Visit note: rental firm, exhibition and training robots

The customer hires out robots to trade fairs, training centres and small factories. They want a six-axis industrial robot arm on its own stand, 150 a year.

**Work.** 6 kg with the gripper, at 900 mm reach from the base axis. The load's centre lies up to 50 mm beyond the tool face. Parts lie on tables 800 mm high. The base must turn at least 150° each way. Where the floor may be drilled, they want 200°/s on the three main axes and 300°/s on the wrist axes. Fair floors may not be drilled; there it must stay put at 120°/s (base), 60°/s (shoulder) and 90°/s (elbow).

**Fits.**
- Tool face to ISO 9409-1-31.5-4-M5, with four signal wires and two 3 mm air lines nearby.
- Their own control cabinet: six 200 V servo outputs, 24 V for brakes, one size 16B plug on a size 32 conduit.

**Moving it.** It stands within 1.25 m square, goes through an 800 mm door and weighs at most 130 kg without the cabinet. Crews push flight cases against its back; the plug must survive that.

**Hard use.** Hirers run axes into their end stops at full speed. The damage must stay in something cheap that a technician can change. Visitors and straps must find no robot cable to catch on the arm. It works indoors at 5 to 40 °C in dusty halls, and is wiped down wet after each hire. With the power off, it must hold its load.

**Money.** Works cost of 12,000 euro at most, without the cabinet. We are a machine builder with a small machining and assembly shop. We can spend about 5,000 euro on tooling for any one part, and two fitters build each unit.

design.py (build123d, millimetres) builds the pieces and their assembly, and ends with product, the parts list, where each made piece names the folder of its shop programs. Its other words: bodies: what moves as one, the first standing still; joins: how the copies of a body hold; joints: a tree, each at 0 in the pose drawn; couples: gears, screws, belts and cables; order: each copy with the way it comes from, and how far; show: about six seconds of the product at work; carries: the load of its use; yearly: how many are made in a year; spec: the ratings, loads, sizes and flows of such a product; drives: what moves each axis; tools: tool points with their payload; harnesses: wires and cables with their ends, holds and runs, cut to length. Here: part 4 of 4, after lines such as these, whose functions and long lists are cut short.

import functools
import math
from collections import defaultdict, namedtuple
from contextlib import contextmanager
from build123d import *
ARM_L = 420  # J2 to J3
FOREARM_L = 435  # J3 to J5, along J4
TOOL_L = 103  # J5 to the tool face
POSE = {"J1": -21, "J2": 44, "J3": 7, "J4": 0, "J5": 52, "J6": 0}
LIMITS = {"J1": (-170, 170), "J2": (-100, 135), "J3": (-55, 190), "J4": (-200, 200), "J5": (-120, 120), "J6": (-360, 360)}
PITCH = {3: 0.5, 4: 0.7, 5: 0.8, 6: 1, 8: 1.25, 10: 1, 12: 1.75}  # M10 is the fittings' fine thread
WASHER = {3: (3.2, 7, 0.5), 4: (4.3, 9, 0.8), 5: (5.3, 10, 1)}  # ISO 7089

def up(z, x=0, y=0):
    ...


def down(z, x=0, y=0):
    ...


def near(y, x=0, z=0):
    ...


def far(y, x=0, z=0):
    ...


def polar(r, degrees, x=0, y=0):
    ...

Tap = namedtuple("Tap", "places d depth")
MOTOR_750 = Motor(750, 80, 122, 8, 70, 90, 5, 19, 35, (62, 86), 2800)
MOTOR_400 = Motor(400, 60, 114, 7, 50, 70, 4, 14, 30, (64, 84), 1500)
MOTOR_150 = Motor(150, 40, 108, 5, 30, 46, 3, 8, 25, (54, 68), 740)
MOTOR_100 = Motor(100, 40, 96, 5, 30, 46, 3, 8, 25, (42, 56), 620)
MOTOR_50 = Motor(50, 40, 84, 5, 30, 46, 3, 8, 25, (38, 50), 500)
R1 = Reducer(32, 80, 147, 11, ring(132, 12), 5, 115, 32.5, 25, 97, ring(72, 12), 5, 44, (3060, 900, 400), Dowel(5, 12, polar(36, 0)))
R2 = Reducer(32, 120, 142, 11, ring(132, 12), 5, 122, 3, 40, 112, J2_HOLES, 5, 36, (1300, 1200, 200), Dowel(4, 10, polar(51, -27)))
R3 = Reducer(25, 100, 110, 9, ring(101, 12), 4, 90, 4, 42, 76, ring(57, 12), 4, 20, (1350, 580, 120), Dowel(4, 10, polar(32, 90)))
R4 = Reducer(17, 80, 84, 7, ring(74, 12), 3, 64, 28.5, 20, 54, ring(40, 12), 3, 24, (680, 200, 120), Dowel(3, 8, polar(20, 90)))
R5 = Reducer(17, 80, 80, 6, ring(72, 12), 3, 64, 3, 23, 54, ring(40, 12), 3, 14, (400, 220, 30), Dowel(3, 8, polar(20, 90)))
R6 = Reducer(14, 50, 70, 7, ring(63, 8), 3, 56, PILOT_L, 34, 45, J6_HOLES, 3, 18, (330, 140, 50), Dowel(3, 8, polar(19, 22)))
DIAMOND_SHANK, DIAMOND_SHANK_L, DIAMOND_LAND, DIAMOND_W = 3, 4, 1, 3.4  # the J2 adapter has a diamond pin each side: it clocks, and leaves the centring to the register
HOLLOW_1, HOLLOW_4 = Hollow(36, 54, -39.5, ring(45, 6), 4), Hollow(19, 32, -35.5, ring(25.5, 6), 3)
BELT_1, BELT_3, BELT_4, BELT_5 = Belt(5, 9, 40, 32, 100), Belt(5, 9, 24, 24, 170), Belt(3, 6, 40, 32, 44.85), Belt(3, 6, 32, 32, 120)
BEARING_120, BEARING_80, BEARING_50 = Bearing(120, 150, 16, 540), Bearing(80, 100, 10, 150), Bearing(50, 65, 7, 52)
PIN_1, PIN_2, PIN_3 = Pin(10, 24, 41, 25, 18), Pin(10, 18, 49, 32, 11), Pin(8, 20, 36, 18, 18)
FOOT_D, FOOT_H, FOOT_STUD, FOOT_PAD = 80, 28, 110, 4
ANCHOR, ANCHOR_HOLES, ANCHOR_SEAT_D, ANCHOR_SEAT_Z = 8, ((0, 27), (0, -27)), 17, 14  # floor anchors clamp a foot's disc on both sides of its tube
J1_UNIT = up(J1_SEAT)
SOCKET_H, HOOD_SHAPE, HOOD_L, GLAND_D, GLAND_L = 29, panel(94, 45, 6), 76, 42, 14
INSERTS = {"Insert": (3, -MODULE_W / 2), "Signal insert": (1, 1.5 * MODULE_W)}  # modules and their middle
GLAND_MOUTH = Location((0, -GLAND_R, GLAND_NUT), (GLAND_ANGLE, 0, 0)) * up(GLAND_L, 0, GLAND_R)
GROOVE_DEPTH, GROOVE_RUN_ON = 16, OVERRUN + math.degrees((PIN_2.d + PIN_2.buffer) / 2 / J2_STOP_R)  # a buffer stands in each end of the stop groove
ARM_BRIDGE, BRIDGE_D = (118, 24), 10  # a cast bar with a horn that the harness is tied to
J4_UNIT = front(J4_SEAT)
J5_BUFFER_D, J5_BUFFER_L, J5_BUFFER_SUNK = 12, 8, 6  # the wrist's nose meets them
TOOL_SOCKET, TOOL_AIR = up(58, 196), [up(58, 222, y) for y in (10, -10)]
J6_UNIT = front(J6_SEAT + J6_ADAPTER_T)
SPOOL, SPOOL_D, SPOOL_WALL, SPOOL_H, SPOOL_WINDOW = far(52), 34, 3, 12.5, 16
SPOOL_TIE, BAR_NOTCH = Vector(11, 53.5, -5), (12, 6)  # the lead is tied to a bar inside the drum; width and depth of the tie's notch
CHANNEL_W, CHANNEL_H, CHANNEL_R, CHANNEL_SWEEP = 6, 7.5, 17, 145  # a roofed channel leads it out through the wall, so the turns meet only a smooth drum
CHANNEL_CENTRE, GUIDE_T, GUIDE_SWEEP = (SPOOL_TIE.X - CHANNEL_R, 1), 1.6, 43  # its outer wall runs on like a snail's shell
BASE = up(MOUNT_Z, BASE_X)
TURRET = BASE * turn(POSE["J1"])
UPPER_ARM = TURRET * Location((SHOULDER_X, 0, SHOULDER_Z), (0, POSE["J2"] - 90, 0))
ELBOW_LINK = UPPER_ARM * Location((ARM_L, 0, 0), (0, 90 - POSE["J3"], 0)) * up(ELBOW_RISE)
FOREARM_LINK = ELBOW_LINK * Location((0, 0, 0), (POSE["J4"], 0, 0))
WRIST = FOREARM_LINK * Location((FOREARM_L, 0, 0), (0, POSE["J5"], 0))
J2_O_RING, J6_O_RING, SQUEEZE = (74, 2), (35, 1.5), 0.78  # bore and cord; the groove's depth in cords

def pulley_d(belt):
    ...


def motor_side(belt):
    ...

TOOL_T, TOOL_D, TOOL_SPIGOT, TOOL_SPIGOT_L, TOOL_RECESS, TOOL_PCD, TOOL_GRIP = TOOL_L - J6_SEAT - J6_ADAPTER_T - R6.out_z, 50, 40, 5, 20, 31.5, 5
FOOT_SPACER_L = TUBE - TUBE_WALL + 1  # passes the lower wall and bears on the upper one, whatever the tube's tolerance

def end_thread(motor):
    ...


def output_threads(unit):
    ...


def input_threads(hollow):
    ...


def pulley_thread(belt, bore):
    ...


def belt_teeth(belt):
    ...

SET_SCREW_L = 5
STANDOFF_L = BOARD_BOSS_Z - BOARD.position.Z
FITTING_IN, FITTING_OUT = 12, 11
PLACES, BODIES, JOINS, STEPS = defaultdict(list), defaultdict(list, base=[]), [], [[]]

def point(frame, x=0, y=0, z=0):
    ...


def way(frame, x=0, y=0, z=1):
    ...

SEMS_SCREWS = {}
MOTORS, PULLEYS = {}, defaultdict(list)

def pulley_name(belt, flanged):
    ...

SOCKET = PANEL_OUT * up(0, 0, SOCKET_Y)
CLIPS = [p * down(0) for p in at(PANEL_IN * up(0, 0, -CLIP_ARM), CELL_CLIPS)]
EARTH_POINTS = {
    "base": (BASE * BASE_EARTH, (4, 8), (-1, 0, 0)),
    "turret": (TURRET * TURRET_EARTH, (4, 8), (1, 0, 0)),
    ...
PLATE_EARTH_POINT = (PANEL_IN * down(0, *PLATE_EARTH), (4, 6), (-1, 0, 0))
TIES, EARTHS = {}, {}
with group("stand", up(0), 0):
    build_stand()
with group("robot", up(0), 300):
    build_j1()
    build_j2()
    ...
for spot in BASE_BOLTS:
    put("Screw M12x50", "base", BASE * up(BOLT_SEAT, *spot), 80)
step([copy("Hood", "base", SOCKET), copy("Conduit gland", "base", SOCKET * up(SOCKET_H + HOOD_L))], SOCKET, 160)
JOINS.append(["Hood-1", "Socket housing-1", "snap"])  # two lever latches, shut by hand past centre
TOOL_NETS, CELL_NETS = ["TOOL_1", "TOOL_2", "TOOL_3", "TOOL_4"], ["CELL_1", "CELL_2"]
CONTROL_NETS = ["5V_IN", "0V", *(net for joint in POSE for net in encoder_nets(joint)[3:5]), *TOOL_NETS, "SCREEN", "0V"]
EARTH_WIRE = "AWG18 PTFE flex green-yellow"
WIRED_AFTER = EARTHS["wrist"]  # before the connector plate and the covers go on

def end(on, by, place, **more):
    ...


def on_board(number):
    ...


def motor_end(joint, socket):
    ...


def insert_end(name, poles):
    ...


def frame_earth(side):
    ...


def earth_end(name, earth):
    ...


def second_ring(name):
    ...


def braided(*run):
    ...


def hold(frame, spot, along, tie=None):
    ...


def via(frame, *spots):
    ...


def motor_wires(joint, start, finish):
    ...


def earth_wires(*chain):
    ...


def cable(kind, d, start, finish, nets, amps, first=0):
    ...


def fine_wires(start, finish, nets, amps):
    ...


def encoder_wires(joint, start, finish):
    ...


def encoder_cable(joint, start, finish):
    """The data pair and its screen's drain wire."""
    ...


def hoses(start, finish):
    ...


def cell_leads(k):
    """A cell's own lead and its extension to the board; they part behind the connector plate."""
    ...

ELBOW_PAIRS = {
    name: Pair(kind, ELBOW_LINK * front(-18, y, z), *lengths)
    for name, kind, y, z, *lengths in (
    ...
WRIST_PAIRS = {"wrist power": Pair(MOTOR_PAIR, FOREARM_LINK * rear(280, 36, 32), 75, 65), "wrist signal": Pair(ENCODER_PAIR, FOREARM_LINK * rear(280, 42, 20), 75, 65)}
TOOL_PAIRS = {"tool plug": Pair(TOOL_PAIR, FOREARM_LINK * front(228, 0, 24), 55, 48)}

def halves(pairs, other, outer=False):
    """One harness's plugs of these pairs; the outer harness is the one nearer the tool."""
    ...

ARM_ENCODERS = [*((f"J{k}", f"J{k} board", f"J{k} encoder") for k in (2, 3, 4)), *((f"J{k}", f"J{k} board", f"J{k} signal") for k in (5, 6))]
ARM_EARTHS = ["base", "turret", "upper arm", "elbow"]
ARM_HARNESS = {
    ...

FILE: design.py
    "ends": {
        "power": insert_end("Insert", 36),
        "frame earth": frame_earth(-1),
        **{f"J{k} motor": motor_end(f"J{k}", 0) for k in range(1, 5)},
        **{f"{body} earth": earth_end(body, EARTH_POINTS[body]) for body in ARM_EARTHS},
        **{f"J{k} encoder": motor_end(f"J{k}", 1) for k in range(2, 5)},
        **{f"J{k} board": on_board(k) for k in range(2, 7)},
        "tool board": on_board(7),
        **halves(ELBOW_PAIRS, "Forearm harness"),
        **{f"air in {k}": end(f"Air union-{k + 2}", "fitting", PLACES["Air union"][k + 1] * down(-FITTING_IN)) for k in (1, 2)},
    },
    "holds": {
        "power fork": hold(BASE, (-50, 72, 32), (1, 0, 0)),
        "signal fork": hold(BASE, (66, 8, 42), (0, 0, 1)),
        "base": hold(BASE, (-12, 0, 68), (1, 0, 5), TIES["base"]),
        "turret": hold(TURRET, (-18, 70, 254.5), (0, 1, 0), TIES["turret"]),
        "bridge": hold(UPPER_ARM, (ARM_BRIDGE[0] + 14, ARM_BRIDGE[1] + 11, 0), (1, 0, 0), "Upper arm-1"),
        "arm": hold(UPPER_ARM, (331, 86, 2.5), (1, 0, 0), TIES["arm"]),
        "elbow": hold(ELBOW_LINK, (8, 16, 1.5), (2, -3, 0), TIES["elbow"]),
    },
    "runs": [
        ["power", 170, *via(BASE, (-152, 45, 36), (-100, 66, 28)), "power fork"],  # power, earth, air and signal leads let the connector plate come 60 off
        ["frame earth", 165, *via(BASE, (-150, 58, 52), (-100, 70, 44)), "power fork"],
        ["power fork", 115, *via(BASE, (-25, 55, 50), (-30, 15, 65)), "J1 motor"],
        ["power fork", 175, *via(BASE, (-15, 82, 65), (-25, 90, 130)), "base earth"],
        ["power fork", 145, *via(BASE, (-15, 58, 20), (-12, 14, 28)), "base"],
        ["air in 1", 285, *via(BASE, (-130, 62, 85), (-50, 80, 60), (-5, 50, 32), (-12, 8, 38)), "base"],
        ["air in 2", 310, *via(BASE, (-130, 62, 108), (-50, 82, 80), (5, 52, 36), (-8, 8, 38)), "base"],
        ["signal fork", 140, *via(BASE, (28, 4, 10), (-8, 0, 35)), "base"],
        *([f"J{k} board", 65, "signal fork"] for k in range(2, 7)),
        ["tool board", 70, "signal fork"],
        braided("base", 280, *via(BASE, (0, 0, 140), (0, 0, 222)), *via(TURRET, (-8, 20, 252)), "turret"),
        braided("turret", 330, *via(TURRET, (-12, 106, 288), (20, 112, 360)), *via(UPPER_ARM, (20, 92, 0), (43, 56, 0), (75, 38, 0)), "bridge"),
        ["turret", 100, *via(TURRET, (-5, 100, 275), (0, 94, 298)), "turret earth"],
        ["bridge", 115, "J2 motor"],
        ["bridge", 135, *via(UPPER_ARM, (148, 26, 14), (128, 16, 22), (90, 16, 8)), "J2 encoder"],
        ["bridge", 100, "J3 motor"],
        ["bridge", 100, "J3 encoder"],
        braided("bridge", 215, *via(UPPER_ARM, (190, 55, 0), (255, 82, 2)), "arm"),
        ["arm", 75, *via(UPPER_ARM, (303, 82, -14)), "upper arm earth"],
        braided("arm", 205, *via(UPPER_ARM, (375, 98, 0), (412, 85, 0)), *via(ELBOW_LINK, (-3, 48, -10)), "elbow"),
        ["elbow", 105, *via(ELBOW_LINK, (18, -4, 14), (2, -14, 22), (-18, -6, 8)), "J4 motor"],
        ["elbow", 145, *via(ELBOW_LINK, (17, -14, 14), (0, -22, 32), (-32, -8, 16)), "J4 encoder"],
        ["elbow", 125, *via(ELBOW_LINK, (14, -12, 12), (-15, -20, 18), (-42, -20, 16)), "elbow earth"],
        *(["elbow", pair.inner, *via(ELBOW_LINK, (22, 6, 12)), point(pair.place, z=32), name] for name, pair in ELBOW_PAIRS.items()),
    ],
    "wires": [
        *(wire for k in range(1, 7) for wire in motor_wires(f"J{k}", "power", f"J{k} motor" if k < 5 else f"J{k} power")),
        *earth_wires("frame", *ARM_EARTHS),
        *(wire for line in ARM_ENCODERS for wire in encoder_wires(*line)),
        *fine_wires("tool board", "tool line", TOOL_NETS, 0.5),
    ],
    "cables": [*(encoder_cable(*line) for line in ARM_ENCODERS), *hoses("air in", "air")],
}
FOREARM_ENCODERS = [("J5", "J5 signal", "J5 encoder"), ("J6", "J6 signal", "wrist signal")]
FOREARM_HARNESS = {
    "name": "Forearm harness",
    "after": WIRED_AFTER,
    "ends": {
        **halves(ELBOW_PAIRS, "Arm harness", outer=True),
        **halves(WRIST_PAIRS, "Wrist lead"),
        **halves(TOOL_PAIRS, "Tool lead"),
        "J5 motor": motor_end("J5", 0),
        "J5 encoder": motor_end("J5", 1),
        "elbow earth": second_ring("elbow"),
        "forearm earth": earth_end("forearm", EARTH_POINTS["forearm"]),
        **{f"air out {k}": end(f"Air union-{k}", "fitting", PLACES["Air union"][k - 1] * down(-FITTING_IN)) for k in (1, 2)},
    },
    "holds": {"elbow": hold(ELBOW_LINK, (8, -2.5, 0.5), (4, -1, 0), TIES["elbow"]), "neck": hold(FOREARM_LINK, (228, 0, 0), (1, 0, 0), TIES["neck"])},
    "runs": [
        *([name, pair.outer, point(pair.place, z=-26), *via(ELBOW_LINK, (-52, 20, 0), (-22, 13, -2)), "elbow"] for name, pair in ELBOW_PAIRS.items()),
        ["elbow earth", 100, *via(ELBOW_LINK, (-52, 20, 4), (-22, 13, -2)), "elbow"],
        braided("elbow", 270, *via(ELBOW_LINK, (42, 0, 0), (115, 0, 0)), "neck"),
        ["neck", TOOL_PAIRS["tool plug"].inner, *via(FOREARM_LINK, (250, 0, 12)), "tool plug"],
        *(["neck", 180, *via(FOREARM_LINK, (256, 7 * side, -16), (236, 14 * side, -40), (211, 14 * side, -14)), f"air out {k}"] for k, side in ((1, 1), (2, -1))),
        ["neck", 65, "J5 motor"],
        ["neck", 70, "J5 encoder"],
        *(["neck", pair.inner, name] for name, pair in WRIST_PAIRS.items()),
        ["neck", 165, *via(FOREARM_LINK, (270, 25, -20), (315, 52, -28)), "forearm earth"],
    ],
    "wires": [
        *motor_wires("J5", "J5 power", "J5 motor"),
        *motor_wires("J6", "J6 power", "wrist power"),
        *earth_wires("elbow", "forearm"),
        *(wire for line in FOREARM_ENCODERS for wire in encoder_wires(*line)),
        *fine_wires("tool line", "tool plug", TOOL_NETS, 0.5),
    ],
    "cables": [*(encoder_cable(*line) for line in FOREARM_ENCODERS), *hoses("air", "air out")],
}

# The wrist lead crosses J5 as a clock spring: it enters the cup at the top, and winds on and off the spool without twist.
SPIRAL_ENTRY, SPIRAL_END = (31, 61), ((SPOOL_D + CHANNEL_W) / 2 + 0.5, 56.5)  # radius and y
SPIRAL_SWEEP, SPIRAL_STEPS = 2 * 360 + 90 - CHANNEL_SWEEP + POSE["J5"], 24


def in_cup(radius, y, angle, *centre):
    x, z = polar(radius, angle, *centre)
    return x, y, z


def spiral(share):
    return in_cup(*(a + (b - a) * share for a, b in zip(SPIRAL_ENTRY, SPIRAL_END)), 90 - SPIRAL_SWEEP * share, FOREARM_L)


SPIRAL_WAY = via(FOREARM_LINK, *(spiral(k / SPIRAL_STEPS) for k in range(SPIRAL_STEPS)))
CHANNEL_WAY = via(WRIST, *(in_cup(CHANNEL_R, SPIRAL_END[1], angle, *CHANNEL_CENTRE) for angle in range(CHANNEL_SWEEP, 0, -40)))
WRIST_LEAD = {
    "name": "Wrist lead",
    "after": "J5 cable cup-1",
    "ends": {
        **halves(WRIST_PAIRS, "Forearm harness", outer=True),
        "forearm earth": second_ring("forearm"),
        "J6 motor": motor_end("J6", 0) | {"after": WIRED_AFTER},  # before spool and cup go over the lead
        "J6 encoder": motor_end("J6", 1) | {"after": WIRED_AFTER},
        "wrist earth": earth_end("wrist", EARTH_POINTS["wrist"]) | {"after": WIRED_AFTER},
    },
    "holds": {
        "fork": hold(FOREARM_LINK, (343, 60, 24.5), (1, 0, 0), TIES["fork"]),
        "spool": hold(WRIST, SPOOL_TIE, (0, -1, -2), TIES["spool"]),
    },
    "runs": [
        *([name, pair.outer, "fork"] for name, pair in WRIST_PAIRS.items()),
        ["forearm earth", 75, *via(FOREARM_LINK, (345, 56, 2), (328, 58, 16)), "fork"],
        braided("fork", 420, *SPIRAL_WAY, *CHANNEL_WAY, "spool"),
        ["spool", 45, *via(WRIST, (5, 50, -12), (5, 42, -6)), "J6 motor"],
        ["spool", 42, *via(WRIST, (7, 46, -14), (0, 39, -8)), "J6 encoder"],
        ["spool", 60, *via(WRIST, (6, 50, -10), (0, 45, 2), (-2, 38, 12)), "wrist earth"],
    ],
    "wires": [*motor_wires("J6", "wrist power", "J6 motor"), *encoder_wires("J6", "wrist signal", "J6 encoder"), *earth_wires("forearm", "wrist")],
    "cables": [encoder_cable("J6", "wrist signal", "J6 encoder")],
}
CONDUIT_WAY = [[-385, 0, 420], [-455, -10, 285], [-523, -30, 160], [-620, -80, 73], [-781, -122, 25]]
HARNESSES = [
    ARM_HARNESS,
    FOREARM_HARNESS,
    WRIST_LEAD,
    {
        "name": "Tool lead",  # its plug passes the socket's tapped hole
        "after": WIRED_AFTER,
        "ends": {**halves(TOOL_PAIRS, "Forearm harness", outer=True), "tool": end("Tool socket-1", "lead", FOREARM_LINK * TOOL_SOCKET * down(-FITTING_IN), pitch=1.7)},
        "runs": [["tool plug", TOOL_PAIRS["tool plug"].outer, "tool"]],
        "wires": fine_wires("tool plug", "tool", TOOL_NETS, 0.5),
    },
    {
        "name": "J1 encoder lead",
        "after": WIRED_AFTER,
        "ends": {"J1 board": on_board(1), "J1 encoder": motor_end("J1", 1)},
        "runs": [["J1 board", 180, *via(BASE, (55, 25, 55), (5, 22, 45)), "J1 encoder"]],
        "wires": encoder_wires("J1", "J1 board", "J1 encoder"),
        "cables": [encoder_cable("J1", "J1 board", "J1 encoder")],
    },
    {
        "name": "Plate earth lead",
        "after": EARTHS["plate"],
        "ends": {"frame": frame_earth(1), "plate": earth_end("plate", PLATE_EARTH_POINT)},
        "runs": [["frame", 70, *via(BASE, (-165, -32, 58), (-174, -24, 74)), "plate"]],
        "wires": [["PE", "frame.1", "plate.1", EARTH_WIRE]],
    },
    {
        "name": "Signal lead",
        "after": WIRED_AFTER,
        "ends": {"board": on_board(8), "insert": insert_end("Signal insert", 25)},
        "runs": [["board", 365, *via(BASE, (55, -55, 38), (5, -98, 30), (-70, -68, 40), (-140, -54, 44)), "insert"]],
        "cables": [cable("20x0.14 twisted-pair cable", 7, "board", "insert", CONTROL_NETS, 0.7)],
    },
    *(lead for k in range(len(CLIPS)) for lead in cell_leads(k)),
    {
        "name": "Controller cables",
        "ends": {"hood": end("Conduit gland-1", "mould", SOCKET * up(SOCKET_H + HOOD_L) * GLAND_MOUTH), "cabinet": {"by": "open", "at": [-935, -131, 25], "out": [1, 0, 0]}},  # the cores are crimped to the hood's inserts, and the gland grips the conduit
        "runs": [{"via": ["hood", 905, *CONDUIT_WAY, "cabinet"], "cover": "conduit 32"}],
        "cables": [{"kind": "motor cable", "d": 17, "from": "hood", "to": "cabinet", "amps": 4.1}, {"kind": "signal cable", "d": 10, "from": "hood", "to": "cabinet", "amps": 0.7}],
    },
]

# ---------------------------------------------------------------- the product
YELLOW, BLACK = "#f5b400 paint", "#1e1e20 paint"
CAST, BAR, STEEL = "aluminium A356", "aluminium 6061-T6", "mild steel S235"

MADE = [
    (STEEL, BLACK, ["Floor plate", "Column", "Top plate", "Hoop post", "Hoop rail", "Side outrigger", "Corner outrigger"]),
    (CAST, YELLOW, ["Base", "Turret", "Upper arm", "Elbow housing", "Forearm", "Wrist body", "Shoulder cover", "Arm belt cover", "Arm cable cover", "Elbow cap", "Forearm cover"]),
    ("rubber NBR", "black rubber", ["Shoulder gasket", "Arm gasket", "Elbow gasket", "Forearm gasket", "Connector gasket", "Bottom gasket", "Saddle gasket", "Fork gasket"]),
    ("steel C45", "blackened steel", ["J2 stub axle", "J3 stub axle", "J5 stub axle"]),
    (BAR, "aluminium", ["J2 motor adapter", "J6 motor adapter", "J1 motor plate", "J3 motor plate", "J5 motor plate", "J4 motor bracket", "J1 hollow pulley", "J4 hollow pulley"]),
    ("acetal (POM)", "white plastic", ["J1 cable sleeve", "J4 cable sleeve", "J1 pin plug", "J2 cable liner", "J3 cable liner", "J5 cable cup"]),
    ("ASA", "black plastic", ["J5 cable spool"]),
    ("alloy steel 42CrMo4", "blackened steel", ["Tool flange", "J1 stop pin", "J2 stop pin", "J3 stop pin"]),
    ("structural steel S355", "zinc steel", ["Long tie bracket", "Short tie bracket", "Wrist tie bracket"]),
    ("aluminium 5052-H32", YELLOW, ["Connector plate", "Bottom cover", "Saddle cover", "Fork cover"]),
    ("FR4", "green plastic", ["Encoder board"]),
]

# The arm has the full speeds of DRIVES only when its four corner feet are bolted to the floor, each by two M8 anchors through its disc.
# The anchors' preload stays in the discs; an outrigger carries only the working pull, 0.5 kN at most.
# On its feet alone it runs within FREE_STANDING (degrees a second, and a second squared), which the controller is delivered with and
# which also holds for the stop button: the stand then resists 1.5 times the worst tipping moment with 6 kg at full reach.
FREE_STANDING = {"J1": {"speed": 120, "acceleration": 300}, "J2": {"speed": 60, "acceleration": 180}, "J3": {"speed": 90, "acceleration": 240}}
# The controller bars these zones, on both sides of J1. Outside them every link and the bare flange pass the hoop, the base,
# the stand and the floor by 20 mm, however J4 to J6 stand; a tool's own size is added when it is fitted.
Zone = namedtuple("Zone", "J1_either_side J2 J3")
KEEP_OUT = [
    Zone((0, 45), (-100, -85), (-55, 190)),  # leaning back on to the hoop
    Zone((0, 40), (-85, -45), (165, 190)),
    Zone((0, 65), (-100, -65), (145, 190)),
    Zone((140, 170), (10, 50), (-55, -25)),  # turned to the rear and reaching down on to the hoop
    Zone((140, 170), (50, 90), (-55, 0)),
    Zone((135, 170), (90, 135), (-55, 190)),
    Zone((0, 170), (-100, -85), (180, 190)),  # reaching the base, the stand or the floor
    Zone((125, 170), (40, 55), (-55, -45)),
    Zone((0, 170), (55, 135), (-55, -20)),
    Zone((120, 170), (75, 135), (-20, 10)),
    Zone((0, 170), (95, 135), (-20, 0)),
    Zone((0, 170), (110, 135), (0, 70)),
    Zone((0, 170), (125, 135), (70, 190)),
]

# rated and peak: within the reducer's rating and the motor's torque through it at 67% efficiency; speed at 4500 rpm into the reducer
# The seals on the hollow shaft of J4 take 0.25 N m, so its belt reduces 32 to 40: (0.48 x 1.25 - 0.25) x 80 x 0.67 = 18.7 N m, and 5600 rpm at full speed.
# The belt of J1 reduces likewise, for the larger seals on its hollow shaft.
MEAN_SPEED = {"J4": 75}  # degrees a second over a minute, kept by the controller: the seals then make 26 W of heat
Drive = namedtuple("Drive", "on moves axis unit kind belt rated peak speed")
DRIVES = {
    "J1": Drive("base", "turret", BASE * J1_UNIT, R1, "hollow unit", BELT_1, 118, 304, 335),
    "J2": Drive("turret", "upper arm", UPPER_ARM * far(0), R2, "high-torque motor-mount unit", None, 178, 433, 225),
    "J3": Drive("upper arm", "elbow", UPPER_ARM * near(0, ARM_L), R3, "input-shaft unit", BELT_3, 67, 157, 270),
    "J4": Drive("elbow", "forearm", ELBOW_LINK * J4_UNIT, R4, "hollow unit", BELT_4, 17, 43, 335),
    "J5": Drive("forearm", "wrist", WRIST * far(0), R5, "flat input-shaft unit", BELT_5, 17, 43, 335),
    "J6": Drive("wrist", "flange", WRIST * J6_UNIT, R6, "motor-mount unit", None, 5.3, 16, 540),
}


def bought(name, material, finish, grams, *threads, **more):
    return {"bought": name, "material": material, "finish": finish, "grams": grams, **({"threads": list(threads)} if threads else {}), **more}


def buffer(size):
    return bought(f"polyurethane buffer {size}, 90 Shore A", "TPU", "#d9a520 plastic", 2)


def tapped(tap):
    return [{"male": False, "d": tap.d, "pitch": PITCH[tap.d], "from": point(p), "to": point(p, z=-tap.depth)} for p in tap.places]


def stud(d, z0, z1):
    return {"male": True, "d": d, "pitch": PITCH[d], "from": [0, 0, z0], "to": [0, 0, z1]}


CONNECTOR = "heavy-duty connector 16B: latched housing, frame for four modules with leading earth, three 12-pole crimp modules 250 V 10 A, one 25-pole module 50 V 4 A, hood and 45 degree conduit gland"
FOOT = "bolt-down levelling foot M12 x 110, fixed stud, solid steel base 80 with two 9 mm anchor holes and rubber pad, 500 kg"
# Socket screws are class 12.9 and go in with thread locker; the torque of the cover screws sets the squeeze of their gaskets.
PIECES = {
    **{name: {"folder": name.lower().replace(" ", "_"), "material": material, "finish": finish} for material, finish, names in MADE for name in names},
    **{name: {"bought": name.replace("Screw", "ISO4762").replace("Bolt", "ISO4017").replace("Dowel", "ISO2338")} for name in PLACES if name.startswith(("Screw", "Bolt", "Dowel"))},
    "Button screw": {"bought": "ISO7380 M3x8"},
    "Nut M8": {"bought": "ISO4032 M8"},
    "Nut M12": {"bought": "ISO4035 M12"},
    "Set screw": {"bought": f"ISO4026 M3x{SET_SCREW_L}"},
    "J2 O-ring": {"bought": "ORING %gx%g" % J2_O_RING},
    "J6 O-ring": {"bought": "ORING %gx%g" % J6_O_RING},
    "Foot": bought(FOOT, "steel", "zinc steel", 330, stud(12, FOOT_H, FOOT_H + FOOT_STUD)),
    "Foot pad": bought(FOOT, "rubber", "black rubber", 24),
    **{f"{joint} stop sleeve": buffer(f"sleeve {pin.d} x {pin.buffer} x {pin.length - pin.sunk}") for joint, pin in (("J1", PIN_1), ("J3", PIN_3))},
    "J2 buffer": buffer(f"plug {PIN_2.buffer} x {GROOVE_DEPTH}"),
    "J5 buffer": buffer(f"plug {J5_BUFFER_D} x {J5_BUFFER_L}"),
    "Spacer": bought("spacer sleeve 9 x 14 x 28, zinc plated", "steel", "zinc steel", 20),
    "Foot spacer": bought(f"spacer sleeve 13.5 x 20 x {FOOT_SPACER_L}, zinc plated", "steel", "zinc steel", 35),
    "Diamond pin": bought(f"locating pin, hardened, diamond head {R2.dowel.d} g6 x {R2.dowel.length // 2}, press-fit shank {DIAMOND_SHANK} p6 x {DIAMOND_SHANK_L}", "alloy steel", "ground steel", 0.5),
    "Standoff": bought("hexagon standoff M3 x 40, male and female", "brass", "brass", 8, stud(3, 0, -6), *tapped(Tap([up(STANDOFF_L)], 3, 8))),
    "Tool socket": bought("M8 panel socket, 4 poles, 30 V 3 A, body M10 x 1, with leads", "brass", "chrome", 9, stud(10, 0, -FITTING_IN)),
    "Air union": bought("push-in bulkhead union for 3 mm hose, body M10 x 1", "brass", "chrome", 10, stud(10, 0, -FITTING_IN)),
    "Socket housing": bought(CONNECTOR, "aluminium", "grey paint", 150),
    **{name: bought(CONNECTOR, "PC", "grey plastic", 22 * modules) for name, (modules, _) in INSERTS.items()},
    "Hood": bought(CONNECTOR, "aluminium", "grey paint", 280),
    "Conduit gland": bought(CONNECTOR, "PA6", "black plastic", 35),
    "Cell": bought("lithium thionyl chloride primary cell ER14505, 3.6 V 2.4 Ah, with leads", "steel", "blue plastic", 19),
    "Cell clip": bought("P-clip 14.5, nylon, for M4", "PA6", "white plastic", 2),
}
for name, (size, length) in SEMS_SCREWS.items():
    kind = f"socket head screw M{size} x {length}, class 12.9, with captive hardened washer"
    PIECES[name] = bought(kind, "alloy steel", "blackened steel", round(size**2 * (length + 3 * size) / 180, 1), stud(size, 0, WASHER[size][2] - length))
for bearing in (BEARING_120, BEARING_80, BEARING_50):
    PIECES[f"Bearing {bearing.bore}"] = bought("thin section ball bearing %g x %g x %g, sealed" % bearing[:3], "bearing steel", "ground steel", bearing.grams)
for motor in (MOTOR_750, MOTOR_400, MOTOR_150, MOTOR_100, MOTOR_50):
    name = f"AC servo motor {motor.watts} W 200 V, {motor.watts / 314:.2f} N m at 3000 rpm, 6000 rpm at most, {motor.frame} flange, with shaft seal, 24 V holding brake and 17-bit multi-turn absolute encoder"
    shaft_grams = round(0.35 * motor.shaft**2)
    PIECES[f"Motor {motor.watts} W"] = bought(name, "aluminium", "black paint", motor.grams - shaft_grams)
    PIECES[f"Motor {motor.watts} W shaft"] = bought(name, "steel", "bright steel", shaft_grams, *tapped(end_thread(motor)))

JOINTS, COUPLES = [], []
for joint, drive in DRIVES.items():
    unit, belt, hollow = drive.unit, drive.belt, {"J1": HOLLOW_1, "J4": HOLLOW_4}.get(joint)
    motor, place, _, carrier = MOTORS[joint]
    name = f"strain wave reducer, {drive.kind} {unit.size}, {unit.ratio} to 1, with crossed roller bearing and seals"
    PIECES[f"{joint} reducer housing"] = bought(name, "alloy steel", "blackened steel" if unit is R6 else "grey steel", unit.grams[0])
    PIECES[f"{joint} reducer output"] = bought(name, "bearing steel", "bright steel", unit.grams[1], *(thread for tap in output_threads(unit).values() for thread in tapped(tap)))
    PIECES[f"{joint} reducer input"] = bought(name, "alloy steel", "bright steel", unit.grams[2], *(tapped(input_threads(hollow)) if hollow else []))
    JOINTS.append({"name": joint, "type": "hinge", "on": drive.on, "moves": drive.moves, "at": point(drive.axis), "axis": way(drive.axis), "range": [end - POSE[joint] for end in LIMITS[joint]]})
    JOINTS.append({"name": f"{joint} rotor", "type": "hinge", "on": carrier, "moves": f"{joint} rotor", "at": point(place), "axis": way(drive.axis)})
    COUPLES.append({"follows": f"{joint} input" if belt else f"{joint} rotor", "drive": joint, "ratio": -unit.ratio if carrier == drive.on else unit.ratio, "between": [f"{joint} reducer input-1", f"{joint} reducer output-1"], "unit": True})
    if belt:
        PIECES[f"{joint} belt"] = bought(f"timing belt HTD {belt.pitch}M, {belt.width} wide, endless, {belt_teeth(belt) * belt.pitch} long", "rubber", "black rubber", belt.pitch * belt.width / 4, flexible=True)
        for flanged in (True,) if hollow else (True, False):
            wheel = motor_side(belt) if flanged else belt
            kind = f"timing pulley HTD {belt.pitch}M, {wheel.teeth} teeth, {'flanged' if flanged else 'without flanges'}, bore {motor.shaft} with keyway"
            PIECES[pulley_name(belt, flanged)] = bought(kind, "aluminium", "aluminium", round(pulley_d(wheel) ** 2 * belt.width / 420), *tapped(pulley_thread(wheel, motor.shaft)))
        JOINTS.append({"name": f"{joint} input", "type": "hinge", "on": carrier, "moves": f"{joint} input", "at": point(PLACES[f"{joint} reducer input"][0]), "axis": way(drive.axis)})
        COUPLES.append({"follows": f"{joint} rotor", "drive": f"{joint} input", "between": PULLEYS[joint][::-1], "belt": f"{joint} belt-1"})


def pose(seconds, *angles):
    return {"move": {joint: angle - POSE[joint] for joint, angle in zip(POSE, angles)}, "seconds": seconds}


product = {
    "name": "Six-axis industrial robot arm on a stand",
    "yearly": 150,
    "pieces": PIECES,
    "bodies": dict(BODIES),
    "joins": JOINS,
    "joints": JOINTS,
    "couples": COUPLES,
    "drives": [{"joint": joint, "by": MOTORS[joint][2], "rated": drive.rated, "peak": drive.peak, "speed": drive.speed, "brake": True} for joint, drive in DRIVES.items()],
    "tools": [{"on": "Tool flange-1", "at": point(WRIST, TOOL_L), "payload_kg": 6}],
    "carries": [{"on": ["Tool flange-1"], "newtons": 60}],
    "harnesses": HARNESSES,
    "order": STEPS[0],
    "show": [
        pose(0.8, -21, 60, -8, 0, 22, 0),
        pose(1.1, -21, 25, 0, 0, 65, 180),
        pose(1.3, 55, 10, 20, 90, -60, -180),
        pose(1.2, 55, 50, -5, 0, 35, -90),
        pose(1.5, -55, 15, 25, -110, 65, 90),
        pose(1.0, *POSE.values()),
    ],
    "spec": {
        "grams": 114000,
        "mates": [["Tool flange-1", f"PCD {TOOL_PCD}"]],
        "anchoring": f"two M{ANCHOR} floor anchors through the disc of each corner foot",
        "free_standing": FREE_STANDING,
        "mean_speed": MEAN_SPEED,
        "keep_out": [zone._asdict() for zone in KEEP_OUT],
    },
}
